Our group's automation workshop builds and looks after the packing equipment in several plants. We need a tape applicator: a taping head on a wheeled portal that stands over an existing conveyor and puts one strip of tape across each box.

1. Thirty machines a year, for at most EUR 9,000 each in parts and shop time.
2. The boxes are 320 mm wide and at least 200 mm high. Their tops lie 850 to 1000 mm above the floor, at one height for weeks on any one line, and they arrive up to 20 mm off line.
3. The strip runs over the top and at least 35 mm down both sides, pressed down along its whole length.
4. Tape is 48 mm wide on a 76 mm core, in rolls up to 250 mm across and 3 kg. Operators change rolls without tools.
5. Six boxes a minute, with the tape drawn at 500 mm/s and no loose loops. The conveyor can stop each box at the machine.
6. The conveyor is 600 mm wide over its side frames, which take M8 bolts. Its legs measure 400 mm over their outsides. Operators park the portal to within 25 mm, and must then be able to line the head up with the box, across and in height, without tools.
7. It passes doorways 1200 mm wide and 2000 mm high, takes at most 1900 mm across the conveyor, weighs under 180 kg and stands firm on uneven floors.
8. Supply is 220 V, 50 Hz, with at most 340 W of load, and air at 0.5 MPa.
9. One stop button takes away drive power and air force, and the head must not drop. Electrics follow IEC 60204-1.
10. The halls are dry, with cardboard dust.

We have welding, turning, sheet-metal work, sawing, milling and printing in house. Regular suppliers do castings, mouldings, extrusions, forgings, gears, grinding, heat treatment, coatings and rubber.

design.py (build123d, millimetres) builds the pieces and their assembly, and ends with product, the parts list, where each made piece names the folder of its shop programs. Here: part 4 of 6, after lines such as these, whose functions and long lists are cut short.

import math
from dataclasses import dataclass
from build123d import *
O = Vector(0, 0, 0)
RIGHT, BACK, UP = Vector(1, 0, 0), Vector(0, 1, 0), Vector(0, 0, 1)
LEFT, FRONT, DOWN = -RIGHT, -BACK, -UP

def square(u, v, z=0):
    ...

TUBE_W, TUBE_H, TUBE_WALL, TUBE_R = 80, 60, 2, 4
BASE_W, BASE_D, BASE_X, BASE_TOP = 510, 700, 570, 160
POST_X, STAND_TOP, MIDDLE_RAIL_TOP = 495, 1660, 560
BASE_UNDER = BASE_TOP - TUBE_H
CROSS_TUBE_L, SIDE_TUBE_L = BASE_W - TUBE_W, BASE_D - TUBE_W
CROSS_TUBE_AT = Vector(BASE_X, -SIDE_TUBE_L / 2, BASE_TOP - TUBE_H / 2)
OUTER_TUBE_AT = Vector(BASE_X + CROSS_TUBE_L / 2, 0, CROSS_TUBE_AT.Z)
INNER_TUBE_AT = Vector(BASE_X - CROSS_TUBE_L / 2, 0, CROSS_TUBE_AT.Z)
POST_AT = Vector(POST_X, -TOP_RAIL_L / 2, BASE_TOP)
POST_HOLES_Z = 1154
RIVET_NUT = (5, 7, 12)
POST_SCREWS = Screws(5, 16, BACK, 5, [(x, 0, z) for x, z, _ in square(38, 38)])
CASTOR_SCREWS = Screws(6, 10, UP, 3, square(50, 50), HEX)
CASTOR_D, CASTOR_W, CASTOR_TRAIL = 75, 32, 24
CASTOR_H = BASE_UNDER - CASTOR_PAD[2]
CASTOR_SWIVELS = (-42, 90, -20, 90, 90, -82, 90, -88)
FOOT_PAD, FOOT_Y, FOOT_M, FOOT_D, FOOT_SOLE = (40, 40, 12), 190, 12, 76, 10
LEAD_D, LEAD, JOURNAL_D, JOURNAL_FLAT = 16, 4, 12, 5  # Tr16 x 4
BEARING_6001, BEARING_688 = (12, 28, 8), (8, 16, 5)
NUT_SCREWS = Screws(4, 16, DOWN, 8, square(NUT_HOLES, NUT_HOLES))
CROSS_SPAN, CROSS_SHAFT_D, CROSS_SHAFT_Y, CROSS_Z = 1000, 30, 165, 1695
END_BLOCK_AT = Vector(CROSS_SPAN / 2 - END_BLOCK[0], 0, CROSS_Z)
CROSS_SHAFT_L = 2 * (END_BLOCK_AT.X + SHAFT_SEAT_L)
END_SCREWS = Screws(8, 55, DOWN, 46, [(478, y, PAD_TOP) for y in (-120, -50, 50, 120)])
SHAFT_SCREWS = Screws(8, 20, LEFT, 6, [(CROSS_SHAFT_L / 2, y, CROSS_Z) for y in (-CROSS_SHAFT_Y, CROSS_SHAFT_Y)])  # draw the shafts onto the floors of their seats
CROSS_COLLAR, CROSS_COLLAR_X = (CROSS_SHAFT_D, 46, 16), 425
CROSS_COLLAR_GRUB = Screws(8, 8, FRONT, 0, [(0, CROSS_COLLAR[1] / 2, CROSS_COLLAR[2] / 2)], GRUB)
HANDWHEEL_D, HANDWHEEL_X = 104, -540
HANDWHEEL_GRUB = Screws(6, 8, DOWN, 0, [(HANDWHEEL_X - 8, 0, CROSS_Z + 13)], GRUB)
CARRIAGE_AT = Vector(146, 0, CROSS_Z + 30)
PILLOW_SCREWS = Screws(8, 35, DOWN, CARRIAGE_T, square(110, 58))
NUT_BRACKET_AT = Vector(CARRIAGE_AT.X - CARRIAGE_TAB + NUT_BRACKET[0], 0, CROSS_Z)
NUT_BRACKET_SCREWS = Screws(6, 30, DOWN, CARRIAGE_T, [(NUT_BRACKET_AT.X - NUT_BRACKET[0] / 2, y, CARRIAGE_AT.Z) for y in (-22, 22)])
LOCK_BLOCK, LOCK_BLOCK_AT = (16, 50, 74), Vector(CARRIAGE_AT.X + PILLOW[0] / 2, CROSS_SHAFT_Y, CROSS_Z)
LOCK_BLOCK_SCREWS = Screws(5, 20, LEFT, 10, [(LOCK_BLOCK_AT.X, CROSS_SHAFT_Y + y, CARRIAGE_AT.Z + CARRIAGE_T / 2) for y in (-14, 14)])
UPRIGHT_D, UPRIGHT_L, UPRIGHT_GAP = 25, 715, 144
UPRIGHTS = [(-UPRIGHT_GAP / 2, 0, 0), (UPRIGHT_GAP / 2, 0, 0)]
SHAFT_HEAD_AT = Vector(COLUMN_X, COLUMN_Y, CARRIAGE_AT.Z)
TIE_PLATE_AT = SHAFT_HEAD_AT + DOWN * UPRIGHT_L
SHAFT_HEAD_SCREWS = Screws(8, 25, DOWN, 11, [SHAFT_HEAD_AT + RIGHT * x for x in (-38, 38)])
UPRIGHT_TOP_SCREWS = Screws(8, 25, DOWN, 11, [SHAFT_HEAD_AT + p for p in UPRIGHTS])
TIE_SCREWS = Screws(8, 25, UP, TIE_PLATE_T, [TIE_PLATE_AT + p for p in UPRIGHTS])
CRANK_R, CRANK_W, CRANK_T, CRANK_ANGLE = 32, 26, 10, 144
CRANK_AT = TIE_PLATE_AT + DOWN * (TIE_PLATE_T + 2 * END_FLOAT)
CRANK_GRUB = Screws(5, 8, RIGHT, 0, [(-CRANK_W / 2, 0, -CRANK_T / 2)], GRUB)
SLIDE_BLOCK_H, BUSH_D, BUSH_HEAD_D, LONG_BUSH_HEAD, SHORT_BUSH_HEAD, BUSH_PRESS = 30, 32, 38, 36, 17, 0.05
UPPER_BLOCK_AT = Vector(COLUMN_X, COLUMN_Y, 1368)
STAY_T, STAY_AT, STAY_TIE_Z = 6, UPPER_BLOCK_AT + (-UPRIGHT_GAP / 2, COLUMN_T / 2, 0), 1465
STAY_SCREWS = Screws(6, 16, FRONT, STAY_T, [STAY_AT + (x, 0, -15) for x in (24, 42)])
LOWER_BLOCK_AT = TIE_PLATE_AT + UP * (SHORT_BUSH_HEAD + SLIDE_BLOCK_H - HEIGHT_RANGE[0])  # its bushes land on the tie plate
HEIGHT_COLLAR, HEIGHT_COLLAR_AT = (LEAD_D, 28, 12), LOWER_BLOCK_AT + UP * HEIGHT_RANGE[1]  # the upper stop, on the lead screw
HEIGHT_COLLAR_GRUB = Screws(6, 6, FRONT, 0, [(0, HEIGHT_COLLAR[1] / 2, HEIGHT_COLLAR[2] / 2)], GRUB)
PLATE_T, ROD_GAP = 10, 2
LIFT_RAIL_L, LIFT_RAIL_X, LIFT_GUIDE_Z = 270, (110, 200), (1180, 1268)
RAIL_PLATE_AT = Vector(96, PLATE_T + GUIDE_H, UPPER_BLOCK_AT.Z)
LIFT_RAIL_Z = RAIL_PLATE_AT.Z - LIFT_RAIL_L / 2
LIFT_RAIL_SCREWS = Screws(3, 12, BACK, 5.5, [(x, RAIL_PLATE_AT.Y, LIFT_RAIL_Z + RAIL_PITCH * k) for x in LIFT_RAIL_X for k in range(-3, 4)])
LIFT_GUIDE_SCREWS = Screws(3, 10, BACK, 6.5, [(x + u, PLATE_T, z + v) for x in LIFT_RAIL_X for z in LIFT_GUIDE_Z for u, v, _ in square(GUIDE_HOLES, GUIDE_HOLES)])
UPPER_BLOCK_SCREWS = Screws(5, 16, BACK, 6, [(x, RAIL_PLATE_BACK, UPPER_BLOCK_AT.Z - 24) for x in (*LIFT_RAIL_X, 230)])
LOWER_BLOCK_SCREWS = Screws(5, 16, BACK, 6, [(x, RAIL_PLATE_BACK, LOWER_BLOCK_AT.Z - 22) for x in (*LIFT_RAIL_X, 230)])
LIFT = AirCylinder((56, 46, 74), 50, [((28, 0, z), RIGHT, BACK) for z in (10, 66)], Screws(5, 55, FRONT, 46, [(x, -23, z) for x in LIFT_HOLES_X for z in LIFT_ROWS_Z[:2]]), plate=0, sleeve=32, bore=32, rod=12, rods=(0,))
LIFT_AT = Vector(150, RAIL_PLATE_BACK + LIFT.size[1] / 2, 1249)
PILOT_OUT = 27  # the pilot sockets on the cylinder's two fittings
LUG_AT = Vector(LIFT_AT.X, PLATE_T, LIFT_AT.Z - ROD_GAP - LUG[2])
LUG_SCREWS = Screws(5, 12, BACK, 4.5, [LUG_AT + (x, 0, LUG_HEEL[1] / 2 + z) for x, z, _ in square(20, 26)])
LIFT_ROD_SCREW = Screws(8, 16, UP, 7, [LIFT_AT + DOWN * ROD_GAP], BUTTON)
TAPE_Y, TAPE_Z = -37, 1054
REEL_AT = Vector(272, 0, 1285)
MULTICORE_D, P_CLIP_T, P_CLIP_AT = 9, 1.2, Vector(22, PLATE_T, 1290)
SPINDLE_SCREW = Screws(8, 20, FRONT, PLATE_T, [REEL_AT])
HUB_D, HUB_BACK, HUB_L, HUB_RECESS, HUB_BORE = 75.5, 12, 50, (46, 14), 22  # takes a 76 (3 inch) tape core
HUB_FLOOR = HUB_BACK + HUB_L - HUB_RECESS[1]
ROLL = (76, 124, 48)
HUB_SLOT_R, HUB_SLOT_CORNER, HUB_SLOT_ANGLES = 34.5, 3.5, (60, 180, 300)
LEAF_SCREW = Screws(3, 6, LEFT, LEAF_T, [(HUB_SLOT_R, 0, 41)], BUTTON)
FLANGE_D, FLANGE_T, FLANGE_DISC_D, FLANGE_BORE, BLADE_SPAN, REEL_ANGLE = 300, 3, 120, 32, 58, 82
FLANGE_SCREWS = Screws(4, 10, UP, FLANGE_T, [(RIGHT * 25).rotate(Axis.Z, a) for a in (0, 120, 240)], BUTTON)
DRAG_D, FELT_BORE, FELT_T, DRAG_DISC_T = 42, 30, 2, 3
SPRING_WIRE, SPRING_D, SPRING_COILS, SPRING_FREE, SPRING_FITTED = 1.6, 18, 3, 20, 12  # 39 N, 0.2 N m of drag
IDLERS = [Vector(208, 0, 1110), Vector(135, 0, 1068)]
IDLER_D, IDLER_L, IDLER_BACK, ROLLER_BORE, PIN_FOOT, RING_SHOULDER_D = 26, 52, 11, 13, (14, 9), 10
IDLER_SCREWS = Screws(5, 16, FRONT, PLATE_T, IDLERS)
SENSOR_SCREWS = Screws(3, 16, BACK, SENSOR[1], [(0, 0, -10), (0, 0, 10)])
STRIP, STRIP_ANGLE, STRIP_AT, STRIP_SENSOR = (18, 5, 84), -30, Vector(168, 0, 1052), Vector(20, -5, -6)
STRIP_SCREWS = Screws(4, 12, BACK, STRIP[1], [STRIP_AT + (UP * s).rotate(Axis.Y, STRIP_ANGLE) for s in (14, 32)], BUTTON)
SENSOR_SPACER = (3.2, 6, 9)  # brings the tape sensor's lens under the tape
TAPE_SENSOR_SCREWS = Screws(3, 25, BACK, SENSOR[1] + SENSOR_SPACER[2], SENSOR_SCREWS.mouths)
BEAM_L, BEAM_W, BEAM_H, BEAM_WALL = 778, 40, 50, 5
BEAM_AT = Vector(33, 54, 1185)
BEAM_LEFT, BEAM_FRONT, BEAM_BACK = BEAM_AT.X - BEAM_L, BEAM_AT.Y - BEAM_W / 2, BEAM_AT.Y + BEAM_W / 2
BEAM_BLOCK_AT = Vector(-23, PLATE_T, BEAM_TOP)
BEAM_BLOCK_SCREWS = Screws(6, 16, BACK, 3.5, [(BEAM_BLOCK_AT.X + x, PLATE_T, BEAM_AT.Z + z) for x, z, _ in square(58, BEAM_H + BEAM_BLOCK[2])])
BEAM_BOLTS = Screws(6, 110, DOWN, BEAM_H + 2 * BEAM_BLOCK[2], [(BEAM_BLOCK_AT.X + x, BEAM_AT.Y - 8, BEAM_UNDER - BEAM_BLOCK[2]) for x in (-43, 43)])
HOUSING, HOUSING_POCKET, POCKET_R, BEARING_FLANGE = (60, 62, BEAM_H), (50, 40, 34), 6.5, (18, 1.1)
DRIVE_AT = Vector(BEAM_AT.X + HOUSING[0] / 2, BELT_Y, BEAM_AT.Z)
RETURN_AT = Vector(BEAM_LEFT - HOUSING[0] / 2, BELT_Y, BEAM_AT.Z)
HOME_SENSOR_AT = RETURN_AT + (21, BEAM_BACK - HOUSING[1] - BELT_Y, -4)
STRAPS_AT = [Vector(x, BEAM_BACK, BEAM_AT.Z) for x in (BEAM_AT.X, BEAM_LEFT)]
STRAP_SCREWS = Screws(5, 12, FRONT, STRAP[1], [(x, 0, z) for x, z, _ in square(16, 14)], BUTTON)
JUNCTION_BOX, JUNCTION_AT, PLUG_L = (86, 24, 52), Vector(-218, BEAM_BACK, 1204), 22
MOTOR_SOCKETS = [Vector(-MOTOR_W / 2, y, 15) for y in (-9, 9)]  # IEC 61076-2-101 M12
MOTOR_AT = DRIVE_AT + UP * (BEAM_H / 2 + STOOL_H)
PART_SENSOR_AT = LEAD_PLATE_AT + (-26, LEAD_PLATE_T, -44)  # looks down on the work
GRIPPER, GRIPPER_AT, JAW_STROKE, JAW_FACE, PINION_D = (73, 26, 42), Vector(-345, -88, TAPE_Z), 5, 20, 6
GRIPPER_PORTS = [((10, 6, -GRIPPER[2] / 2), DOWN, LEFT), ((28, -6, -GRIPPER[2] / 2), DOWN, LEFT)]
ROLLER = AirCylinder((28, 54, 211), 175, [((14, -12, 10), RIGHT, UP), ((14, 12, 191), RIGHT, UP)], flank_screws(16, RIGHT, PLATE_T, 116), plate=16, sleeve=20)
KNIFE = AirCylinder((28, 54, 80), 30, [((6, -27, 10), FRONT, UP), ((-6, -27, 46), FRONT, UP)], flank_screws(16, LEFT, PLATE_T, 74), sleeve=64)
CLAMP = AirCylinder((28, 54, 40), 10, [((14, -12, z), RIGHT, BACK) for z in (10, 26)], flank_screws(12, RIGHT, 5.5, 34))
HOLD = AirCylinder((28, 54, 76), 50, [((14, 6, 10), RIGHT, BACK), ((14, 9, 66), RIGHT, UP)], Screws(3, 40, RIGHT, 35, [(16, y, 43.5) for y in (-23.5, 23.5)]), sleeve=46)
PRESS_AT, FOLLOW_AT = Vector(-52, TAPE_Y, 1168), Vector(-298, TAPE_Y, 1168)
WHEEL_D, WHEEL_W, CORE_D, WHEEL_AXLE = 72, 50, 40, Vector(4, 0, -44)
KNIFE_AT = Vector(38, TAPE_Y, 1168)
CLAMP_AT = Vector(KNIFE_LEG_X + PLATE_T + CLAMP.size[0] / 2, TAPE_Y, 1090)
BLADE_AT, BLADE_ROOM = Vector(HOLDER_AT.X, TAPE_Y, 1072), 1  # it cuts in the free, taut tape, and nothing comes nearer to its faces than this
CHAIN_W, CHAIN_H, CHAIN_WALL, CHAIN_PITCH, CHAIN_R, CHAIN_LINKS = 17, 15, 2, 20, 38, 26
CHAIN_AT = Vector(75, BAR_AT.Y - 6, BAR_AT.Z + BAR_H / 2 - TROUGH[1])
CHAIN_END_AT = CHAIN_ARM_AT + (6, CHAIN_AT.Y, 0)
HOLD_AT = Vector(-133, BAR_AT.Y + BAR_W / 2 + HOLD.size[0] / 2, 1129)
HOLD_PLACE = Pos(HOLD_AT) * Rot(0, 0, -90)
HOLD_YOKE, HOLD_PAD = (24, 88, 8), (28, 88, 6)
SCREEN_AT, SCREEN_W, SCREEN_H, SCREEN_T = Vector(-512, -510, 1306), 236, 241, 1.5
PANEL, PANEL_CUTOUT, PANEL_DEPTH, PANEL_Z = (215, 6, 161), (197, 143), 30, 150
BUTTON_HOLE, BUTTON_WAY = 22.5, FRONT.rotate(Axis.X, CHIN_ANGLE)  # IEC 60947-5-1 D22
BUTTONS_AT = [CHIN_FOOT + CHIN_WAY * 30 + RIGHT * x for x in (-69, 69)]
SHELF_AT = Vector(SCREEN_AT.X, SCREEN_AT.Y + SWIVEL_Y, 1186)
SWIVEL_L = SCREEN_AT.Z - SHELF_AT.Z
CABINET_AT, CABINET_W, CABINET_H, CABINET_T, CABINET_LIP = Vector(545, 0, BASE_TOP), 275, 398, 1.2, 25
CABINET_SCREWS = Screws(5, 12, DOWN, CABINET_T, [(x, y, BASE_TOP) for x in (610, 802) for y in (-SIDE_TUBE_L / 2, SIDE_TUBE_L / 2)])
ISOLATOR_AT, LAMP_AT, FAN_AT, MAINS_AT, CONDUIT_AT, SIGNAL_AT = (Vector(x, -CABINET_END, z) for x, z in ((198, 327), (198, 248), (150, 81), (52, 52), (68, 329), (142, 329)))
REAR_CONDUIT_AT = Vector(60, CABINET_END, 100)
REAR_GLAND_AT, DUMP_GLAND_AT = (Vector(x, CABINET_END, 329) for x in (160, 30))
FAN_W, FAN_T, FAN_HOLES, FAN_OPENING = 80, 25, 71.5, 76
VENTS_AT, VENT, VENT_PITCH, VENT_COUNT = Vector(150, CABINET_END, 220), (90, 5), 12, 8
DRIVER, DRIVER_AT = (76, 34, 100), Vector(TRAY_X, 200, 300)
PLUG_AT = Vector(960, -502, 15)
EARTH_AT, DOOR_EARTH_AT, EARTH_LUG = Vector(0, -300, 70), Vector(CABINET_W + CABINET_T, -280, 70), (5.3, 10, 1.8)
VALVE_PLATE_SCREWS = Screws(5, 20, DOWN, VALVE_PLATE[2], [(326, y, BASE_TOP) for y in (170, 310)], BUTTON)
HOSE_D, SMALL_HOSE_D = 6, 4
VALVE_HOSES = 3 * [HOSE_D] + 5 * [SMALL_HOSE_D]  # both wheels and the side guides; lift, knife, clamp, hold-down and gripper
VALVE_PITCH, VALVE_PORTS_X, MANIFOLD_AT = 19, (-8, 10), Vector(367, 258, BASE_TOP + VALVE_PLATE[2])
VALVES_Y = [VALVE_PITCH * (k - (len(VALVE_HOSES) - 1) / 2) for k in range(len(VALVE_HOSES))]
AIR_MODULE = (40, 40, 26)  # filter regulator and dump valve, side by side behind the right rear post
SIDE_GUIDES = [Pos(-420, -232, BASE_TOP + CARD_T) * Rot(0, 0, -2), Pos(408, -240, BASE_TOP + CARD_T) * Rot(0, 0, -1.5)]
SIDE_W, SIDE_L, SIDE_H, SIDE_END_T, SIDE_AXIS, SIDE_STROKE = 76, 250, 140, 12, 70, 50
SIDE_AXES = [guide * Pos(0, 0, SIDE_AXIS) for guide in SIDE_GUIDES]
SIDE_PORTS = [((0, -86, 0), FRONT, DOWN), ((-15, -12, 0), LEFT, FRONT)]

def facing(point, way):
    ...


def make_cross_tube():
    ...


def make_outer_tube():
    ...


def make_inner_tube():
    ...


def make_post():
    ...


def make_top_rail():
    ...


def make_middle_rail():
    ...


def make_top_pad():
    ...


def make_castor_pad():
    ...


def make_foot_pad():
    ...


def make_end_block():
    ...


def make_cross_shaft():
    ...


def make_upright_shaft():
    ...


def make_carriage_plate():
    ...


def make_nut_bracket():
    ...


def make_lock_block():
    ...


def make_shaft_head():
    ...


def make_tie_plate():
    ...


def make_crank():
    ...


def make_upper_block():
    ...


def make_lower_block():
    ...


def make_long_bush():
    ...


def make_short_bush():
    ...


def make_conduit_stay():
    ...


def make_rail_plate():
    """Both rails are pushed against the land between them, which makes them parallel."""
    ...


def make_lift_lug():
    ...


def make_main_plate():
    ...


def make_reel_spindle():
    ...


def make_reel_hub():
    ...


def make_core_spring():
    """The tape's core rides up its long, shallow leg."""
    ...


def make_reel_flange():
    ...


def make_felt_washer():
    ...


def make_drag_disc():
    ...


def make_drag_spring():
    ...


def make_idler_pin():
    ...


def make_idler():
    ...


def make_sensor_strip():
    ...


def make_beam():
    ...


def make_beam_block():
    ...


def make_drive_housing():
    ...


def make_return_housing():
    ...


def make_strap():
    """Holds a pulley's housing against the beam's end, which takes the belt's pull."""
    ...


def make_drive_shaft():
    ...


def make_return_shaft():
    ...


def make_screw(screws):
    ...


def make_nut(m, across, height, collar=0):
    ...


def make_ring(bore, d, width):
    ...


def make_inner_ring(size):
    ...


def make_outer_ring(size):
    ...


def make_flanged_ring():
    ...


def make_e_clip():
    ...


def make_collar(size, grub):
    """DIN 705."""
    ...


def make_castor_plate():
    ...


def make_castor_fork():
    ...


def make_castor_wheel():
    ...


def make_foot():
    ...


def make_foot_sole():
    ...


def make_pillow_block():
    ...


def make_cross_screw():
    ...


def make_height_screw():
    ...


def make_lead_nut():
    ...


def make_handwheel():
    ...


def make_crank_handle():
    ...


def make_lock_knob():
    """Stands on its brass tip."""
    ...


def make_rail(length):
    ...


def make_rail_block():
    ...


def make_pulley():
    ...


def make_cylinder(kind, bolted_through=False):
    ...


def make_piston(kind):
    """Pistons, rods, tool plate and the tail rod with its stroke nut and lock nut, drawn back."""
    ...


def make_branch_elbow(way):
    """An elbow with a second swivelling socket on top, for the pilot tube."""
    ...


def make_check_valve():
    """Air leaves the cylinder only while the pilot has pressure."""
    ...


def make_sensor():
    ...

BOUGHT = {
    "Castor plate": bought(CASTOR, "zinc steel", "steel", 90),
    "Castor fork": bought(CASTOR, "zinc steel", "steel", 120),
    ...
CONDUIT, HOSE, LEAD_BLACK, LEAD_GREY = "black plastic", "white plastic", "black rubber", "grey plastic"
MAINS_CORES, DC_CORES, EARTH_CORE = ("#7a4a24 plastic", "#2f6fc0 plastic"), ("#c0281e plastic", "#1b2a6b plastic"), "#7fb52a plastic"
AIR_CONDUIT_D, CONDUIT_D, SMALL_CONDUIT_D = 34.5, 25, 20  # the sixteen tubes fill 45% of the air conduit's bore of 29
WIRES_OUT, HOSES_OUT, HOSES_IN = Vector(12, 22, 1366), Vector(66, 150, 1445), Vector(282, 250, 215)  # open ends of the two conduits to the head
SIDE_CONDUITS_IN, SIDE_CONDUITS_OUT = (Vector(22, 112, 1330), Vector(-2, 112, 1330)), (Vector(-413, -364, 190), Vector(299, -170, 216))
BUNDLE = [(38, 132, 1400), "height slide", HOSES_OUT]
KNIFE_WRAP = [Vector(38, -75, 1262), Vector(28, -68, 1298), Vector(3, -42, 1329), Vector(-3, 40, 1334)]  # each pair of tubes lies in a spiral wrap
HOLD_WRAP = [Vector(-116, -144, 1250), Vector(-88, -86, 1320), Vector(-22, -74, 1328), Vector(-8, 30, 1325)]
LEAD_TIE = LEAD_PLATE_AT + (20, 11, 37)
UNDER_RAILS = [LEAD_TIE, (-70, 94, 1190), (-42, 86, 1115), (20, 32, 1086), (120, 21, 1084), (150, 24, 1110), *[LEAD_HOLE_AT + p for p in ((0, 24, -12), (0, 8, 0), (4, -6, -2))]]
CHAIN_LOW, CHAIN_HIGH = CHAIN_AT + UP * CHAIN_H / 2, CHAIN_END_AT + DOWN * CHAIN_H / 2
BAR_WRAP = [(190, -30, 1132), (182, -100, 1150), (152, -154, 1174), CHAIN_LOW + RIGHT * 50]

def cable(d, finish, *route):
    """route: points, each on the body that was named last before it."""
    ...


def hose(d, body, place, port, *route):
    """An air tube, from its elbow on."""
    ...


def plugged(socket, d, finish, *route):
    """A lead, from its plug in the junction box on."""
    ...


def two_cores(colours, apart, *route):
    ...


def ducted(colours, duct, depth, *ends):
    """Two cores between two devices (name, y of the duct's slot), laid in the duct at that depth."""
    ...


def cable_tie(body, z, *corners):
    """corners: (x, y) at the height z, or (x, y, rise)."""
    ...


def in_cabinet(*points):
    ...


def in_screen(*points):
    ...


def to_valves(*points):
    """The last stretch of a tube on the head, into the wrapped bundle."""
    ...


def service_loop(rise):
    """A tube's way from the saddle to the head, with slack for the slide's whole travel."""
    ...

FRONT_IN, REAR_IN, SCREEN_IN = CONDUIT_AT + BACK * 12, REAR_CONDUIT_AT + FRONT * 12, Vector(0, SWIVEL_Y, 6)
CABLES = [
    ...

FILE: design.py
    cable(SMALL_CONDUIT_D, CONDUIT, "head", SIDE_CONDUITS_IN[1], (-2, 102, 1190), (0, 94, 1125), (28, 50, 1062), (56, 38, 1005), (44, 40, 880), "frame", (70, 40, 720), (88, 50, 540), (56, -10, 455), (60, -80, 545), (137, -80, 633), (246, -80, 669), (347, -90, 624),
          (390, -110, 530), (368, -120, 399), (279, -120, 326), (157, -100, 330), (50, -80, 365), (-12, -150, 350), (76, -185, 248), (186, -180, 194), SIDE_CONDUITS_OUT[1]),
    # ties over both front corners, on the right posts (above the rear one the conduits bow backward, with slack for both settings), round the bow and on stay and lead plate; spiral wraps
    *[cable_tie("frame", STAND_TOP, *[(side * x, y, rise) for x, y, rise in ((452, -287, -63), (538, -287, -63), (538, -280, 3), (500, -304, 34), (476, -334, 36), (452, -346, 3))]) for side in (1, -1)],
    cable_tie("frame", 1080, (453, -352), (548, -361), (566, -352), (537, -288), (453, -288)),
    cable_tie("frame", 950, (384, 254), (412, 254), (537, 288), (537, 352), (506, 404), (462, 404), (384, 284)),
    cable_tie("height slide", STAY_TIE_Z, (60, 122), (88, 122), (100, 150), (98, 198), (52, 198), (50, 150)),
    cable(18, HOSE, "head", (25, 102, 1365), *BUNDLE),
    *[cable_tie("frame", z, *[(x + u, y + v) for u, v in ((-38, -21), (38, -21), (38, 21), (-38, 21))]) for x, y, z in ((438, 390, 1400), (432, 435, 1560))],
    cable_tie("head", LEAD_TIE.Z, *[(LEAD_TIE.X, BEAM_BACK + y, rise) for y, rise in ((1, -7), (18, -7), (18, 7), (1, 7))]),
    *[cable(10, HOSE, "head", *wrap) for wrap in (KNIFE_WRAP, HOLD_WRAP, UNDER_RAILS[-1:] + BAR_WRAP)],
    # the rolling part of the drag chain, with the leads of the saddle's reed switches
    cable(CHAIN_H - 1, CONDUIT, "saddle", *[CHAIN_HIGH + LEFT * x for x in (CHAIN_PITCH, 165, 170)], "head", *[CHAIN_LOW + LEFT * (CHAIN_LINKS * CHAIN_PITCH + x) for x in (95, 90, 0)]),
    # air: dump valve to valves, valves to their conduit, and from its other end to each elbow
    cable(8, HOSE, "frame", *[(POST_X + AIR_MODULE[0], 390, POST_HOLES_Z - z) for z in (8, 30)], (515, 364, 1040), (500, 358, 800), (492, 360, 560), (480, 372, 330), (400, 400, 195), (380, 356, 180), (380, 346, 180)),
    *[cable(d, HOSE, "frame", port + UP * 58, port + UP * 100, (port + HOSES_IN) / 2 + UP * (135 + port.X - MANIFOLD_AT.X), HOSES_IN + (-8, (port.Y - HOSES_IN.Y) / 8, 60), HOSES_IN)
      for d, port in [(d, MANIFOLD_AT + (x, y, 0)) for d, y in zip(VALVE_HOSES, VALVES_Y) for x in VALVE_PORTS_X]],
    hose(SMALL_HOSE_D, "height slide", Pos(LIFT_AT), LIFT.ports[0], (185, 135, 1280), (150, 155, 1345), (95, 156, 1380), (68, 154, 1420), HOSES_OUT),
    hose(SMALL_HOSE_D, "height slide", Pos(LIFT_AT), LIFT.ports[1], (182, 132, 1328), (145, 147, 1368), (95, 148, 1390), (70, 147, 1420), HOSES_OUT),
    cable(SMALL_HOSE_D, HOSE, "height slide", *[LIFT_AT + port[0] + (PILOT_OUT, 0, z) for port, z in zip(LIFT.ports, (14, -14))]),
    hose(HOSE_D, "head", Pos(PRESS_AT), ROLLER.ports[0], *to_valves((-24, -45, 1280), (-10, 10, 1325))),
    hose(HOSE_D, "head", Pos(PRESS_AT), ROLLER.ports[1], *to_valves((-32, -5, 1400), (-35, 25, 1375), (-15, 60, 1335))),
    *[hose(SMALL_HOSE_D, "head", Pos(KNIFE_AT), port, *to_valves(*[p + RIGHT * x for p in KNIFE_WRAP])) for port, x in zip(KNIFE.ports, (2, -2))],
    *[hose(SMALL_HOSE_D, "head", Pos(CLAMP_AT), port, *to_valves((100, 0, z), (80, 24, z), (0, 45, z), (-25, 96, 1155), (-20, 96, 1280))) for port, z in zip(CLAMP.ports, (1100, 1116))],
    hose(SMALL_HOSE_D, "head", HOLD_PLACE, HOLD.ports[0], *to_valves((-84, -138, 1143), (-82, -126, 1175), (-106, -140, 1215), *[p + RIGHT * 2 for p in HOLD_WRAP])),
    hose(SMALL_HOSE_D, "head", HOLD_PLACE, HOLD.ports[1], *to_valves(*[p + LEFT * 2 for p in HOLD_WRAP])),
    hose(HOSE_D, "saddle", Pos(FOLLOW_AT), ROLLER.ports[0], (-272, -47, 1310), (-232, 0, 1354), *service_loop(0)),
    hose(HOSE_D, "saddle", Pos(FOLLOW_AT), ROLLER.ports[1], (-258, -12, 1401), (-232, 30, 1385), *service_loop(6)),
    *[hose(SMALL_HOSE_D, "saddle", Pos(GRIPPER_AT), port, (-362, y, 1024), (-384, y, 1060), (-370, y + 20, 1150), (-408, y + 75, 1265), (-385, y + 125, 1325), (-300, y + 125, 1322), (-235, y + 165, 1348), *service_loop(rise))
      for port, y, rise in zip(GRIPPER_PORTS, (-82, -94), (-6, -12))],
    *[cable(HOSE_D, HOSE, "head", start + BACK * y, start + (0, y, 20), *BUNDLE) for start in SIDE_CONDUITS_IN for y in (-3, 3)],
    hose(HOSE_D, "frame", SIDE_AXES[0], SIDE_PORTS[0], SIDE_CONDUITS_OUT[0]),
    hose(HOSE_D, "frame", SIDE_AXES[0], SIDE_PORTS[1], (-445, -325, 230), SIDE_CONDUITS_OUT[0]),
    hose(HOSE_D, "frame", SIDE_AXES[1], SIDE_PORTS[0], (385, -315, 200), (356, -250, 212), (335, -180, 218), SIDE_CONDUITS_OUT[1]),
    hose(HOSE_D, "frame", SIDE_AXES[1], SIDE_PORTS[1], (361, -293, 236), (340, -270, 240), (345, -205, 245), (325, -172, 225), SIDE_CONDUITS_OUT[1]),
    # leads on the head: motor and encoder; the junction box's multicore, through its clip; three sensors; reed switches
    *[cable(d, LEAD_BLACK, "head", WIRES_OUT, *[MOTOR_AT + socket + (-11, 0, z) for z in (22, 14)]) for d, socket in zip((7, 5), MOTOR_SOCKETS)],
    cable(MULTICORE_D, LEAD_GREY, "head", WIRES_OUT, *[P_CLIP_AT + (0, MULTICORE_D / 2 + P_CLIP_T, z) for z in (20, 5, -5, -12)], (0, 45, 1256), (-55, 92, 1246), (-120, 98, 1208),
          *[JUNCTION_AT + (JUNCTION_BOX[0] / 2 + x, 16, 0) for x in (15, 0)]),
    plugged(0, 4, LEAD_BLACK, (-275, 140, 1190), (-340, 100, 1166), (-400, 86, 1164), (-728, 90, 1160), (-758, 45, 1135), (-754, 6, 1155), HOME_SENSOR_AT + (0, -6, -15)),
    plugged(1, 4, LEAD_BLACK, (-228, 140, 1180), (-205, 100, 1146), *[PART_SENSOR_AT + (x, 6, 0) for x in (-22, -11)]),
    plugged(2, 4, "#e0702c plastic", (-190, 146, 1204), *UNDER_RAILS, (174, -14, 1138), (178, -14, 1120), (160, -10, 1095), (157, -10, 1060), (168, -18, 1042), (183, -20, 1045)),
    *[plugged(socket, 3, LEAD_GREY, (-175, 142, 1204), *UNDER_RAILS, *BAR_WRAP, CHAIN_LOW, CHAIN_LOW + LEFT * CHAIN_LINKS * CHAIN_PITCH) for socket in (3, 4)],
    *[cable(3, LEAD_GREY, "saddle", *[CHAIN_HIGH + p for p in (LEFT * CHAIN_PITCH, O, (9, 13, 0), (0, 40, 0))], *route)
      for route in ([(-326, -88, 1254), (-300, -72, 1305), (-281, -64, 1316), FOLLOW_AT + (14, -19, 150)], [(-340, -98, 1232), (-339, -90, 1150), (-333, -88, 1095), GRIPPER_AT + (14, 0, GRIPPER[2] / 2)])],
    *[plugged(socket, 3, LEAD_GREY, (-165, 142, 1220), LEAD_TIE, *route) for socket, route in enumerate((
        [(-62, 96, 1195), (-34, 94, 1145), (0, 45, 1108), (80, 24, 1108), (100, 0, 1108), (102, -45, 1108), CLAMP_AT + (14, -19, 18)],
        [(-62, 84, 1262), (-20, 30, 1308), (0, -6, 1304), (5, -25, 1230), (-12, -50, 1180), (-25, -58, 1205), PRESS_AT + (14, -19, 50)],
        [(-62, 86, 1265), (-15, 30, 1312), (22, -10, 1310), (50, -42, 1275), KNIFE_AT + (13, -19, 80)],
        [(-62, 88, 1268), (-12, 32, 1316), (0, -15, 1324), (-25, -76, 1318), (-92, -90, 1312), (-142, -140, 1245), HOLD_AT + (-19, -13, HOLD.size[2])],
        [(-50, 125, 1260), (30, 140, 1300), "height slide", (140, 145, 1305), (184, 115, 1289), (186, 60, 1287), LIFT_AT + (28, -15, 38)],
        *[[(-60, 104, 1295), start + (-16, 0, 30), start + UP * 14, start] for start in SIDE_CONDUITS_IN]), start=5)],
    *[cable(3, LEAD_GREY, "head", WIRES_OUT, (14, 60, 1350), start + UP * 20, start) for start in SIDE_CONDUITS_IN],
    *[cable(3, LEAD_GREY, "frame", end, *[(place * Pos(p)).position for p in (bend, (-10, -45, -26), (0, -45, -15))])
      for end, place, bend in zip(SIDE_CONDUITS_OUT, SIDE_AXES, ((-18, -80, -34), (-48, -50, -26)))],
    # in the screen box: panel supply and data, start button, both channels of the stop button
    *[cable(5, LEAD_GREY, "frame", *in_screen(SCREEN_IN, (x, 66, 70), (x, 42, 100), (x, PANEL_DEPTH, 100))) for x in (-8, 8)],
    *[core for at in (*BUTTONS_AT, BUTTONS_AT[1] + RIGHT * 6) for core in two_cores(DC_CORES, UP, *in_screen(SCREEN_IN, (at.X / 4, 72, 30), at - BUTTON_WAY * 55, at - BUTTON_WAY * 43))],
    # mains
    cable(8, LEAD_BLACK, "frame", PLUG_AT, PLUG_AT + LEFT * 10, (880, -495, 5), (770, -475, 4), (690, -440, 35), (620, -425, 160), *in_cabinet(MAINS_AT + FRONT * 30, MAINS_AT + BACK * 20)),
    cable(2.5, EARTH_CORE, "frame", *in_cabinet(MAINS_AT + BACK * 20, (40, -305, 45), (8, -300, 45), EARTH_AT + (3, 0, -12), EARTH_AT + (2.5, 0, -5))),
    cable(2.5, EARTH_CORE, "frame", *in_cabinet(EARTH_AT + (2.5, 0, 5), EARTH_AT + (3, 0, 14), (25, -280, 200), (30, -240, 345), (30, -202, 345), (30, -200, 329))),
    cable(2.5, EARTH_CORE, "frame", *in_cabinet((36, -200, 329), (38, -202, 345), (90, -235, 300), (150, -150, 50), (250, -260, 45), DOOR_EARTH_AT + (-3, 0, -14), DOOR_EARTH_AT + (-2.5, 0, -5))),
    cable(2.5, EARTH_CORE, "frame", *in_cabinet((24, -200, 329), (24, -204, 345), (45, -250, 300), (80, -285, 30)), Vector(CABINET_SCREWS.mouths[0]) + (4, 0, 3)),
    *[core for end in (("Mains filter", -120), ("Control supply", -60), ("Motor supply", 0)) for core in ducted([EARTH_CORE], 0, 21, ("Terminal strip", -200), end)],
    *two_cores(MAINS_CORES, RIGHT, *in_cabinet(MAINS_AT + BACK * 20, (70, -295, 80), (170, -280, 280), ISOLATOR_AT + (-10, 55, -12), ISOLATOR_AT + (-10, 43, -12))),
    *two_cores(MAINS_CORES, RIGHT, *in_cabinet(ISOLATOR_AT + (8, 43, 12), ISOLATOR_AT + (8, 60, 12), (170, -255, 260), (90, -215, 90), (62, -190, 88), (60, -190, 104))),
    *ducted(MAINS_CORES, 0, 30, ("Breaker", -180), ("Mains filter", -140)),
    *ducted(MAINS_CORES, 1, 30, ("Mains filter", -120), ("Control supply", -80)),
    *ducted(MAINS_CORES, 1, 20, ("Mains filter", -140), ("Motor supply", 0)),
    # 48 V
    *ducted(DC_CORES, 0, 33, ("Motor supply", 20), ("Contactor", -60)),
    *ducted(DC_CORES, 0, 27, ("Contactor", -40), ("Driver", 190)),
    *[cable(d, LEAD_BLACK, "frame", *in_cabinet(DRIVER_AT + (50, 17, z), DRIVER_AT + (50, 40, z), (62, 290, 200), REAR_IN + FRONT * 20, REAR_IN)) for d, z in ((7, 10), (5, 35))],
    # 24 V and signals
    *ducted(DC_CORES, 0, 24, ("Control supply", -80), ("Terminal strip", -120)),
    *ducted(DC_CORES, 0, 11, ("Terminal strip", -160), ("PLC", 40)),
    *ducted(DC_CORES, 0, 17, ("Terminal strip", -140), ("Safety relay", 0)),
    *ducted(DC_CORES, 0, 22, ("Safety relay", -20), ("Contactor", -80)),
    *ducted(DC_CORES, 0, 33, ("Safety relay", 0), ("PLC", 60)),
    *ducted(DC_CORES, 0, 15, ("PLC", 120), ("Driver", 210)),
    *two_cores(DC_CORES, RIGHT, *in_cabinet((30, -185, 329), (32, -187, 350), (90, -250, 330), (140, -325, 170), FAN_AT + (0, 14, 52), FAN_AT + (0, 14, FAN_W / 2))),
    *two_cores(DC_CORES, RIGHT, *in_cabinet((30, -170, 329), (32, -172, 352), (120, -230, 330), LAMP_AT + BACK * 60, LAMP_AT + BACK * 43)),
    cable(5, LEAD_GREY, "frame", *in_cabinet(SIGNAL_AT + BACK * 8, SIGNAL_AT + BACK * 25, (110, -240, 368), (100, -60, 372), (96, 15, 372), (62, 66, 373), (58, 84, 375), (58, 100, 359), (58, 100, 350))),
    *[cable(5, LEAD_GREY, "frame", *in_cabinet(FRONT_IN, FRONT_IN + BACK * 20, (x, -250, 372), (x, -235, 375), (x, y - 30, 375), (x, y - 16, 375), (x, y, 359), (x, y, top))) for x, y, top in ((30, -130, 329), (60, -10, 353), (45, 45, 350))],
    cable(MULTICORE_D, LEAD_GREY, "frame", *in_cabinet(REAR_IN, REAR_IN + FRONT * 20, (45, 285, 200), (42, 270, 350), (40, 220, 378), (35, 130, 382), (35, 105, 380), (35, 80, 356), (35, 80, 350))),
    cable(8, LEAD_BLACK, "frame", *in_cabinet((48, 120, 350), (48, 120, 355), (75, 135, 382), (140, 230, 350), REAR_GLAND_AT + FRONT * 20, REAR_GLAND_AT + BACK * 30), (680, 415, 545), (590, 330, 600), (540, 255, 598),
          (432, 232, 572), (395, 225, 473), (392, 225, 294), MANIFOLD_AT + (22, -30, 49)),
    cable(6, LEAD_BLACK, "frame", *in_cabinet((80, -10, 353), (80, -10, 362), (80, 15, 380), (80, 40, 382), (70, 200, 380), (36, 290, 340), DUMP_GLAND_AT + FRONT * 20, DUMP_GLAND_AT + BACK * 30), (556, 405, 515), (522, 368, 600),
          (518, 357, 800), (523, 358, 960), (530, 366, 1030), (546, 395, 1095), *[(POST_X + 52, 400, POST_HOLES_Z - z) for z in (28, AIR_MODULE[2] / 2)]),
    # the tape, from the roll round both idlers to the knife
    cable(0.5, HOSE, "head", REEL_AT + (-ROLL[1] / 2, TAPE_Y, 0), (221, TAPE_Y, 1125), (221.5, TAPE_Y, 1108), (215.5, TAPE_Y, 1098.5), (142, TAPE_Y, 1056.5), (134, TAPE_Y, 1054.5), (100, TAPE_Y, TAPE_Z + 0.4), (BLADE_AT.X, TAPE_Y, TAPE_Z)),
]


# ================================================================ assembly
PLACES, BODIES = {}, {"frame": []}


def fit(name, body, piece, places):
    """Copies of a piece, booked to their body; a tuple of bodies shares them out evenly."""
    bodies = body if isinstance(body, tuple) else (body,)
    PLACES[name] = places
    for k in range(len(places)):
        BODIES.setdefault(bodies[k * len(bodies) // len(places)], []).append(f"{name}-{k + 1}")
    return [place * piece for place in places]


def screwed(name, body, screws, frames=(Pos(),)):
    BOUGHT[name] = {"bought": f"{screws.head} M{screws.m}x{screws.length}", "finish": "stainless steel"}
    return fit(name, body, make_screw(screws), [f * facing(Vector(p) - screws.way * screws.grip, -screws.way) for f in frames for p in screws.mouths])


def elbows(ports, frames):
    return [f * Plane(point, tube, out).location for f in frames for point, out, tube in ports]


def both_ends(length, width, frames):
    """Places of two bearings, flush with the ends of that length and facing out."""
    return [f * facing(way * (length / 2 - width), way) for f in frames for way in (UP, DOWN)]


def of(name, share=None, shares=2):
    """The copies of a piece: all, or one of several equal shares."""
    count = len(PLACES[name])
    return [f"{name}-{k + 1}" for k in range(count) if share is None or k * shares // count == share]


def pairs(first, second, join):
    """Joins each copy of the first piece to its share of the second's."""
    a, b = of(first), of(second)
    return [[copy, b[k * len(b) // len(a)], join] for k, copy in enumerate(a)]


def way_of(place, local=UP):
    return Vector(*(round(v, 6) for v in (place * Pos(local)).position - place.position))


def put(names, way, travel=60, share=None, shares=2):
    """One step; "Motor + Motor rotor" go in as one."""
    return [{"put": [copy for name in names.split(" + ") for copy in of(name, share, shares)], "from": way, "travel": travel}]


def push(names, share=None, shares=2, travel=40, local=UP):
    """Steps for copies that each go in along an axis of their own: screws, nuts, bearings, fittings."""
    steps = {}
    for name in names.split(" + "):
        for copy, place in zip(of(name), PLACES[name]):
            if copy in of(name, share, shares):
                steps.setdefault(tuple(way_of(place, local)), []).append(copy)
    return [{"put": copies, "from": way, "travel": travel} for way, copies in steps.items()]


def lead(copies, *path):
    """A step of several straight moves, from the copies' place outward."""
    return [{"put": copies, "path": path}]


def group(name, way, travel, *steps):
    return [{"group": name, "steps": sum(steps, [])}, {"put": ["@" + name], "from": way, "travel": travel}]


def joint(name, kind, on, moves, at, axis, reach=None, **more):
    return {"name": name, "type": kind, "on": on, "moves": moves, "at": Vector(at), "axis": axis, **({"range": reach} if reach else {}), **more}


def rolled(length, d):
    """Degrees that a wheel turns for that length at its rim."""
    return round(math.degrees(2 * length / d))


def air_drive(name, body, piston, bore, rod_d, speed, pistons=1):
    """Rated: the pull at 0.5 MPa; peak: at 0.6 MPa."""
    area = pistons * math.pi / 4 * (bore**2 - rod_d**2)
    return {"joint": name, "by": [body, piston], "rated": round(0.5 * area), "peak": round(0.6 * area), "speed": speed}


if __name__ == "__main__":
    FORWARD, FLIP, ABOUT_TURN = Rot(90, 0, 0), Rot(180, 0, 0), Rot(0, 0, 180)
    stands = [Pos(), ABOUT_TURN]
    posts = [s * Pos(POST_X, 0, 0) * turn * Pos(0, POST_AT.Y, POST_AT.Z) for s in stands for turn in (Pos(), ABOUT_TURN)]
    corners = [s * Pos(BASE_X + x, y, CASTOR_H) for s in stands for x, y, _ in square(CROSS_TUBE_L, SIDE_TUBE_L)]
    swivels = [Pos(c.position) * Rot(0, 0, angle) for c, angle in zip(corners, CASTOR_SWIVELS)]
    feet = [s * Pos(BASE_X + x, y, 0) for s in stands for x, y, _ in square(CROSS_TUBE_L, 2 * FOOT_Y)]
    pillows = [Pos(CARRIAGE_AT) * turn * Pos(0, -CROSS_SHAFT_Y, 0) for turn in (Pos(), ABOUT_TURN)]
    cross_rings = [s * facing(END_BLOCK_AT + RIGHT * BEARING_6001[2], LEFT) for s in stands]
    cross_nut, height_nut = Pos(NUT_BRACKET_AT) * Rot(0, 90, 0), Pos(LOWER_BLOCK_AT + DOWN * SLIDE_BLOCK_H) * FLIP
    cross_collar, height_collar = Pos(CROSS_COLLAR_X, -CROSS_SHAFT_Y, CROSS_Z) * Rot(0, 90, 0), Pos(HEIGHT_COLLAR_AT)
    cross_lock, height_lock = LOCK_BLOCK_AT + (LOCK_BLOCK[0] / 2, CROSS_SHAFT_D / 2, 0), UPPER_BLOCK_AT + (UPRIGHT_GAP / 2, UPRIGHT_D / 2, LONG_BUSH_HEAD / 2)
    height_rings = [Pos(at + DOWN * BEARING_6001[2]) for at in (SHAFT_HEAD_AT, TIE_PLATE_AT)]
    crank = Pos(CRANK_AT) * Rot(0, 0, CRANK_ANGLE)
    upright = Plane(O, UP, FRONT).location
    spindle = Pos(REEL_AT) * FORWARD
    reel = spindle * Pos(0, 0, HUB_BACK) * Rot(0, 0, REEL_ANGLE)

    reel_rings = both_ends(HUB_FLOOR - HUB_BACK, BEARING_6001[2], [spindle * Pos(0, 0, (HUB_FLOOR + HUB_BACK) / 2)])
    leaves = [reel * Rot(0, 0, angle) for angle in HUB_SLOT_ANGLES]
    idlers, idler_bodies = [Pos(at) * FORWARD * Pos(0, 0, IDLER_BACK + IDLER_L / 2) for at in IDLERS], ("upper idler", "lower idler")
    idler_rings = both_ends(IDLER_L, BEARING_688[2], idlers)
    strip = Pos(STRIP_AT) * Rot(0, STRIP_ANGLE, 0)
    sensors = [Pos(HOME_SENSOR_AT), strip * Pos(STRIP_SENSOR), Pos(PART_SENSOR_AT) * ABOUT_TURN]
    pulleys, pulley_bodies = [Pos(DRIVE_AT), Pos(RETURN_AT) * ABOUT_TURN], ("drive pulley", "return pulley")
    pulley_rings = both_ends(HOUSING[2], BEARING_688[2], pulleys)
    motor, chain_ends = Pos(MOTOR_AT), [Pos(CHAIN_AT), Pos(CHAIN_END_AT) * FLIP]
    gripper, jaws = Pos(GRIPPER_AT), ("upper jaw", "lower jaw")
    rollers, carriers, rams, wheels = [Pos(PRESS_AT), Pos(FOLLOW_AT)], ("head", "saddle"), ("press ram", "follow ram"), ("press wheel", "follow wheel")
    pistons = [Pos(PRESS_AT + DOWN * ROLLER.stroke), Pos(FOLLOW_AT)]
    forks = [p * Pos(0, 0, -ROD_GAP - ROLLER.plate) for p in pistons]
    axles = [f * Pos(WHEEL_AXLE) * FORWARD for f in forks]
    wheel_rings = both_ends(WHEEL_W, BEARING_688[2], axles)
    clamp_pad = Pos(CLAMP_AT + DOWN * (ROD_GAP + CLAMP.plate))
    yoke = HOLD_PLACE * Pos(0, 0, -ROD_GAP - HOLD.plate)
    hold_pad = yoke * Pos(0, 0, -HOLD_YOKE[2])
    shelf_foot, regulator = Pos(-POST_X, -BASE_D / 2, POST_HOLES_Z), Pos(POST_X, BASE_D / 2, POST_HOLES_Z) * ABOUT_TURN
    rivet_nuts = [f * facing(p, screws.way) for f, screws in ((shelf_foot, POST_SCREWS), (regulator, POST_SCREWS), (Pos(), CABINET_SCREWS), (Pos(), VALVE_PLATE_SCREWS)) for p in screws.mouths]
    riveted_tubes = 4 * ["Post-4"] + 4 * ["Post-2"] + ["Cross tube-1", "Cross tube-2"] + 2 * ["Outer tube-1"] + 2 * ["Inner tube-1"]
    tube_clamps = [Pos(SHELF_AT), Pos(SHELF_AT + UP * SWIVEL_L) * Rot(0, 180, 0)]
    screen, cabinet = Pos(SCREEN_AT), Pos(CABINET_AT)
    panel = screen * Pos(0, 0, PANEL_Z)
    buttons = [screen * Plane(p, RIGHT, BUTTON_WAY).location for p in BUTTONS_AT]
    isolator, lamp, fan = cabinet * Pos(ISOLATOR_AT) * FORWARD, cabinet * Pos(LAMP_AT) * FORWARD, cabinet * Pos(FAN_AT) * FORWARD
    inside = Pos(0, 0, -CABINET_T) * FLIP
    conduit_glands = [cabinet * facing(CONDUIT_AT, FRONT), cabinet * facing(REAR_CONDUIT_AT, BACK)]
    earths = [cabinet * facing(EARTH_AT, RIGHT), cabinet * facing(DOOR_EARTH_AT, LEFT)]
    cable_glands = [cabinet * facing(MAINS_AT, FRONT), cabinet * facing(REAR_GLAND_AT, BACK), cabinet * facing(DUMP_GLAND_AT, BACK)]
    signal_socket = cabinet * facing(SIGNAL_AT, FRONT)
    air_filters = [fan, cabinet * facing(VENTS_AT + DOWN * VENT_PITCH * (VENT_COUNT - 1) / 2, BACK)]
    guides, pushers = SIDE_GUIDES, ("left pusher", "right pusher")
    far_end = Pos(0, SIDE_L, 0) * ABOUT_TURN

    assembly = Compound(children=[
        *fit("Cross tube", "frame", make_cross_tube(), [s * Pos(BASE_X, 0, CROSS_TUBE_AT.Z) * turn * Pos(0, CROSS_TUBE_AT.Y, 0) for s in stands for turn in (Pos(), FLIP)]),  # Cross tube
        *fit("Outer tube", "frame", make_outer_tube(), [s * Pos(OUTER_TUBE_AT) for s in stands]),  # Outer tube
        *fit("Inner tube", "frame", make_inner_tube(), [s * Pos(INNER_TUBE_AT) for s in stands]),  # Inner tube
        *fit("Post", "frame", make_post(), posts),  # Post
        *fit("Top rail", "frame", make_top_rail(), [s * Pos(POST_X, 0, STAND_TOP - TUBE_H / 2) for s in stands]),  # Top rail
        *fit("Middle rail", "frame", make_middle_rail(), [s * Pos(POST_X, 0, MIDDLE_RAIL_TOP - TUBE_H / 2) for s in stands]),  # Middle rail
        *fit("Top pad", "frame", make_top_pad(), [s * Pos(POST_X, 0, STAND_TOP) for s in stands]),  # Top pad
        *fit("Castor pad", "frame", make_castor_pad(), corners),  # Castor pad
        *fit("Foot pad", "frame", make_foot_pad(), [f * Pos(0, 0, BASE_UNDER - FOOT_PAD[2]) for f in feet]),  # Foot pad
        *fit("Castor plate", "frame", make_castor_plate(), corners),  # Castor plate
        *fit("Castor fork", "frame", make_castor_fork(), swivels),  # Castor fork
        *fit("Castor wheel", "frame", make_castor_wheel(), [s * Pos(CASTOR_TRAIL, 0, CASTOR_D / 2 - CASTOR_H) * FORWARD for s in swivels]),  # Castor wheel
        *screwed("Castor screw", "frame", CASTOR_SCREWS, corners),  # Castor screw
        *fit("Foot", "frame", make_foot(), [f * Pos(0, 0, FOOT_SOLE) for f in feet]),  # Foot
        *fit("Foot sole", "frame", make_foot_sole(), feet),  # Foot sole
        *fit("Foot nut", "frame", make_nut(FOOT_M, 18, 6), [f * Pos(0, 0, BASE_UNDER - FOOT_PAD[2]) * FLIP for f in feet]),  # Foot nut
        *fit("Rivet nut", "frame", make_ring(*RIVET_NUT), rivet_nuts),  # Rivet nut
        *fit("End block", "frame", make_end_block(), [s * Pos(END_BLOCK_AT) for s in stands]),  # End block
        *screwed("End screw", "frame", END_SCREWS, stands),  # End screw
        *fit("Cross shaft", "frame", make_cross_shaft(), [facing((-CROSS_SHAFT_L / 2, y, CROSS_Z), RIGHT) for y in (-CROSS_SHAFT_Y, CROSS_SHAFT_Y)]),  # Cross shaft
        *screwed("Shaft screw", "frame", SHAFT_SCREWS, stands),  # Shaft screw
        *fit("Cross collar", "frame", make_collar(CROSS_COLLAR, CROSS_COLLAR_GRUB), [cross_collar]),  # Cross collar
        *screwed("Collar set screw", "frame", CROSS_COLLAR_GRUB, [cross_collar]),  # Collar set screw
        *fit("Cross outer ring", "frame", make_outer_ring(BEARING_6001), cross_rings),  # Cross outer ring
        *fit("Cross inner ring", "cross screw", make_inner_ring(BEARING_6001), cross_rings),  # Cross inner ring
        *fit("Cross screw", "cross screw", make_cross_screw(), [Pos(0, 0, CROSS_Z)]),  # Cross screw
        *fit("Handwheel", "cross screw", make_handwheel(), [Plane((HANDWHEEL_X, 0, CROSS_Z), FRONT, LEFT).location]),  # Handwheel
        *screwed("Handwheel set screw", "cross screw", HANDWHEEL_GRUB),  # Handwheel set screw
        *fit("Pillow block", "carriage", make_pillow_block(), pillows),  # Pillow block
        *fit("Carriage plate", "carriage", make_carriage_plate(), [Pos(CARRIAGE_AT)]),  # Carriage plate
        *screwed("Pillow screw", "carriage", PILLOW_SCREWS, pillows),  # Pillow screw
        *fit("Nut bracket", "carriage", make_nut_bracket(), [Pos(NUT_BRACKET_AT)]),  # Nut bracket
        *screwed("Nut bracket screw", "carriage", NUT_BRACKET_SCREWS),  # Nut bracket screw
        *fit("Cross nut", "carriage", make_lead_nut(), [cross_nut]),  # Cross nut
        *fit("Lock block", "carriage", make_lock_block(), [Pos(LOCK_BLOCK_AT)]),  # Lock block
        *screwed("Lock block screw", "carriage", LOCK_BLOCK_SCREWS),  # Lock block screw
        *fit("Cross lock", "cross lock", make_lock_knob(), [facing(cross_lock, BACK)]),  # Cross lock
        *fit("Shaft head", "carriage", make_shaft_head(), [Pos(SHAFT_HEAD_AT)]),  # Shaft head
        *screwed("Shaft head screw", "carriage", SHAFT_HEAD_SCREWS),  # Shaft head screw
        *fit("Upright shaft", "carriage", make_upright_shaft(), [Pos(TIE_PLATE_AT + p) for p in UPRIGHTS]),  # Upright shaft
        *screwed("Upright screw", "carriage", UPRIGHT_TOP_SCREWS),  # Upright screw
        *fit("Tie plate", "carriage", make_tie_plate(), [Pos(TIE_PLATE_AT)]),  # Tie plate
        *screwed("Tie screw", "carriage", TIE_SCREWS),  # Tie screw
        *fit("Height outer ring", "carriage", make_outer_ring(BEARING_6001), height_rings),  # Height outer ring
        *fit("Height inner ring", "height screw", make_inner_ring(BEARING_6001), height_rings),  # Height inner ring
        *fit("Height screw", "height screw", make_height_screw(), [Pos(TIE_PLATE_AT)]),  # Height screw
        *fit("Height collar", "height screw", make_collar(HEIGHT_COLLAR, HEIGHT_COLLAR_GRUB), [height_collar]),  # Height collar
        *screwed("Height collar screw", "height screw", HEIGHT_COLLAR_GRUB, [height_collar]),  # Height collar screw
        *fit("Lock nut", "height screw", make_nut(JOURNAL_D, 18, 10.8, 3.6), [Pos(SHAFT_HEAD_AT)]),  # Lock nut
        *fit("Crank", "height screw", make_crank(), [crank]),  # Crank
        *screwed("Crank set screw", "height screw", CRANK_GRUB, [crank]),  # Crank set screw
        *fit("Crank handle", "height screw", make_crank_handle(), [crank * Pos(CRANK_R, 0, -CRANK_T)]),  # Crank handle
        *fit("Upper block", "height slide", make_upper_block(), [Pos(UPPER_BLOCK_AT)]),  # Upper block
        *fit("Lower block", "height slide", make_lower_block(), [Pos(LOWER_BLOCK_AT)]),  # Lower block
        *fit("Long bush", "height slide", make_long_bush(), [Pos(UPPER_BLOCK_AT + p) for p in UPRIGHTS]),  # Long bush
        *fit("Height lock", "height lock", make_lock_knob(), [facing(height_lock, BACK)]),  # Height lock
        *fit("Conduit stay", "height slide", make_conduit_stay(), [Pos(STAY_AT)]),  # Conduit stay
        *screwed("Stay screw", "height slide", STAY_SCREWS),  # Stay screw
        *fit("Short bush", "height slide", make_short_bush(), [Pos(LOWER_BLOCK_AT + DOWN * SLIDE_BLOCK_H + p) * FLIP for p in UPRIGHTS]),  # Short bush
        *fit("Height nut", "height slide", make_lead_nut(), [height_nut]),  # Height nut
        *screwed("Flange nut screw", ("carriage", "height slide"), NUT_SCREWS, [cross_nut, height_nut]),  # Flange nut screw
        *fit("Rail plate", "height slide", make_rail_plate(), [Pos(RAIL_PLATE_AT)]),  # Rail plate
        *screwed("Upper block screw", "height slide", UPPER_BLOCK_SCREWS),  # Upper block screw
        *screwed("Lower block screw", "height slide", LOWER_BLOCK_SCREWS),  # Lower block screw
        *fit("Lift rail", "height slide", make_rail(LIFT_RAIL_L), [Pos(x, RAIL_PLATE_AT.Y, LIFT_RAIL_Z) * upright for x in LIFT_RAIL_X]),  # Lift rail
        *screwed("Lift rail screw", "height slide", LIFT_RAIL_SCREWS),  # Lift rail screw
        *fit("Lift cylinder", "height slide", make_cylinder(LIFT, bolted_through=True), [Pos(LIFT_AT)]),  # Lift cylinder
        *screwed("Lift cylinder screw", "height slide", LIFT.screws, [Pos(LIFT_AT)]),  # Lift cylinder screw
        *fit("Check valve", "height slide", make_check_valve(), elbows(LIFT.ports[:1], [Pos(LIFT_AT)])),  # Check valve
        *fit("Lift elbow", "height slide", make_branch_elbow(FRONT), elbows(LIFT.ports[1:], [Pos(LIFT_AT)])),  # Lift elbow
        *fit("Main plate", "head", make_main_plate(), [Pos(REEL_AT)]),  # Main plate
        *fit("Lift runner", "head", make_rail_block(), [Pos(x, RAIL_PLATE_AT.Y, z) * upright for x in LIFT_RAIL_X for z in LIFT_GUIDE_Z]),  # Lift runner
        *screwed("Lift runner screw", "head", LIFT_GUIDE_SCREWS),  # Lift runner screw
        *fit("Lift piston", "head", make_piston(LIFT), [Pos(LIFT_AT)]),  # Lift piston
        *fit("Lift lug", "head", make_lift_lug(), [Pos(LUG_AT)]),  # Lift lug
        *screwed("Lug screw", "head", LUG_SCREWS),  # Lug screw
        *screwed("Lift rod screw", "head", LIFT_ROD_SCREW),  # Lift rod screw
        *fit("Reel spindle", "head", make_reel_spindle(), [spindle]),  # Reel spindle
        *screwed("Spindle screw", "head", SPINDLE_SCREW),  # Spindle screw
        *fit("Reel inner ring", "head", make_inner_ring(BEARING_6001), reel_rings),  # Reel inner ring
        *fit("Reel outer ring", "reel", make_outer_ring(BEARING_6001), reel_rings),  # Reel outer ring
        *fit("Reel hub", "reel", make_reel_hub(), [reel]),  # Reel hub
        *fit("Reel flange", "reel", make_reel_flange(), [reel]),  # Reel flange
        *screwed("Flange screw", "reel", FLANGE_SCREWS, [reel]),  # Flange screw
        *fit("Core spring", "reel", make_core_spring(), leaves),  # Core spring
        *screwed("Core spring screw", "reel", LEAF_SCREW, leaves),  # Core spring screw
        *fit("Tape roll", "roll", make_ring(*ROLL), [reel]),  # Tape roll
        *fit("Felt washer", "head", make_felt_washer(), [spindle * Pos(0, 0, HUB_FLOOR)]),  # Felt washer
        *fit("Drag disc", "head", make_drag_disc(), [spindle * Pos(0, 0, HUB_FLOOR + FELT_T)]),  # Drag disc
        *fit("Drag spring", "head", make_drag_spring(), [spindle * Pos(0, 0, HUB_FLOOR + FELT_T + DRAG_DISC_T)]),  # Drag spring
        *fit("Drag nut", "head", make_nut(JOURNAL_D, 18, 10.8, 3.6), [spindle * Pos(0, 0, HUB_FLOOR + FELT_T + DRAG_DISC_T + SPRING_FITTED)]),  # Drag nut
        *fit("Idler pin", "head", make_idler_pin(), [Pos(at) * FORWARD for at in IDLERS]),  # Idler pin
        *screwed("Idler screw", "head", IDLER_SCREWS),  # Idler screw
        *fit("Idler inner ring", "head", make_inner_ring(BEARING_688), idler_rings),  # Idler inner ring
        *fit("Idler outer ring", idler_bodies, make_outer_ring(BEARING_688), idler_rings),  # Idler outer ring
        *fit("Idler", idler_bodies, make_idler(), idlers),  # Idler
        *fit("Idler clip", "head", make_e_clip(), [i * Pos(0, 0, IDLER_L / 2) for i in idlers]),  # Idler clip
        *fit("Sensor strip", "head", make_sensor_strip(), [strip]),  # Sensor strip
        *screwed("Strip screw", "head", STRIP_SCREWS),  # Strip screw
        *fit("Home sensor", "head", make_sensor(), sensors[:1]),  # Home sensor
        *fit("Tape sensor", "head", make_sensor(), [sensors[1] * Pos(0, -SENSOR_SPACER[2], 0)]),  # Tape sensor
        *fit("Sensor spacer", "head", make_ring(*SENSOR_SPACER), [sensors[1] * facing(p, FRONT) for p in SENSOR_SCREWS.mouths]),  # Sensor spacer
        *screwed("Tape sensor screw", "head", TAPE_SENSOR_SCREWS, sensors[1:2]),  # Tape sensor screw
        *fit("Part sensor", "head", make_sensor(), sensors[2:]),  # Part sensor
        *screwed("Sensor screw", "head", SENSOR_SCREWS, sensors[::2]),  # Sensor screw
        *fit("Beam", "head", make_beam(), [Pos(BEAM_AT)]),  # Beam
        *fit("Beam block", "head", make_beam_block(), [Pos(BEAM_BLOCK_AT), Pos(BEAM_BLOCK_AT + DOWN * BEAM_H) * Rot(0, 180, 0)]),  # Beam block
        *screwed("Beam block screw", "head", BEAM_BLOCK_SCREWS),  # Beam block screw
        *screwed("Beam bolt", "head", BEAM_BOLTS),  # Beam bolt
        *fit("Beam nut", "head", make_nut(6, 10, 5.2), [facing(p, DOWN) for p in BEAM_BOLTS.mouths]),  # Beam nut
        *fit("Drive housing", "head", make_drive_housing(), [Pos(DRIVE_AT)]),  # Drive housing
        *fit("Return housing", "head", make_return_housing(), [Pos(RETURN_AT)]),  # Return housing
        *fit("Strap", "head", make_strap(), [Pos(at) for at in STRAPS_AT]),  # Strap
        *screwed("Strap screw", "head", STRAP_SCREWS, [Pos(at) for at in STRAPS_AT]),  # Strap screw
        *fit("Pulley outer ring", "head", make_flanged_ring(), pulley_rings),  # Pulley outer ring
        *fit("Pulley inner ring", pulley_bodies, make_inner_ring(BEARING_688), pulley_rings),  # Pulley inner ring
        *fit("Drive shaft", "drive pulley", make_drive_shaft(), pulleys[:1]),  # Drive shaft
        *fit("Return shaft", "return pulley", make_return_shaft(), pulleys[1:]),  # Return shaft
        *fit("Pulley", pulley_bodies, make_pulley(), pulleys),  # Pulley
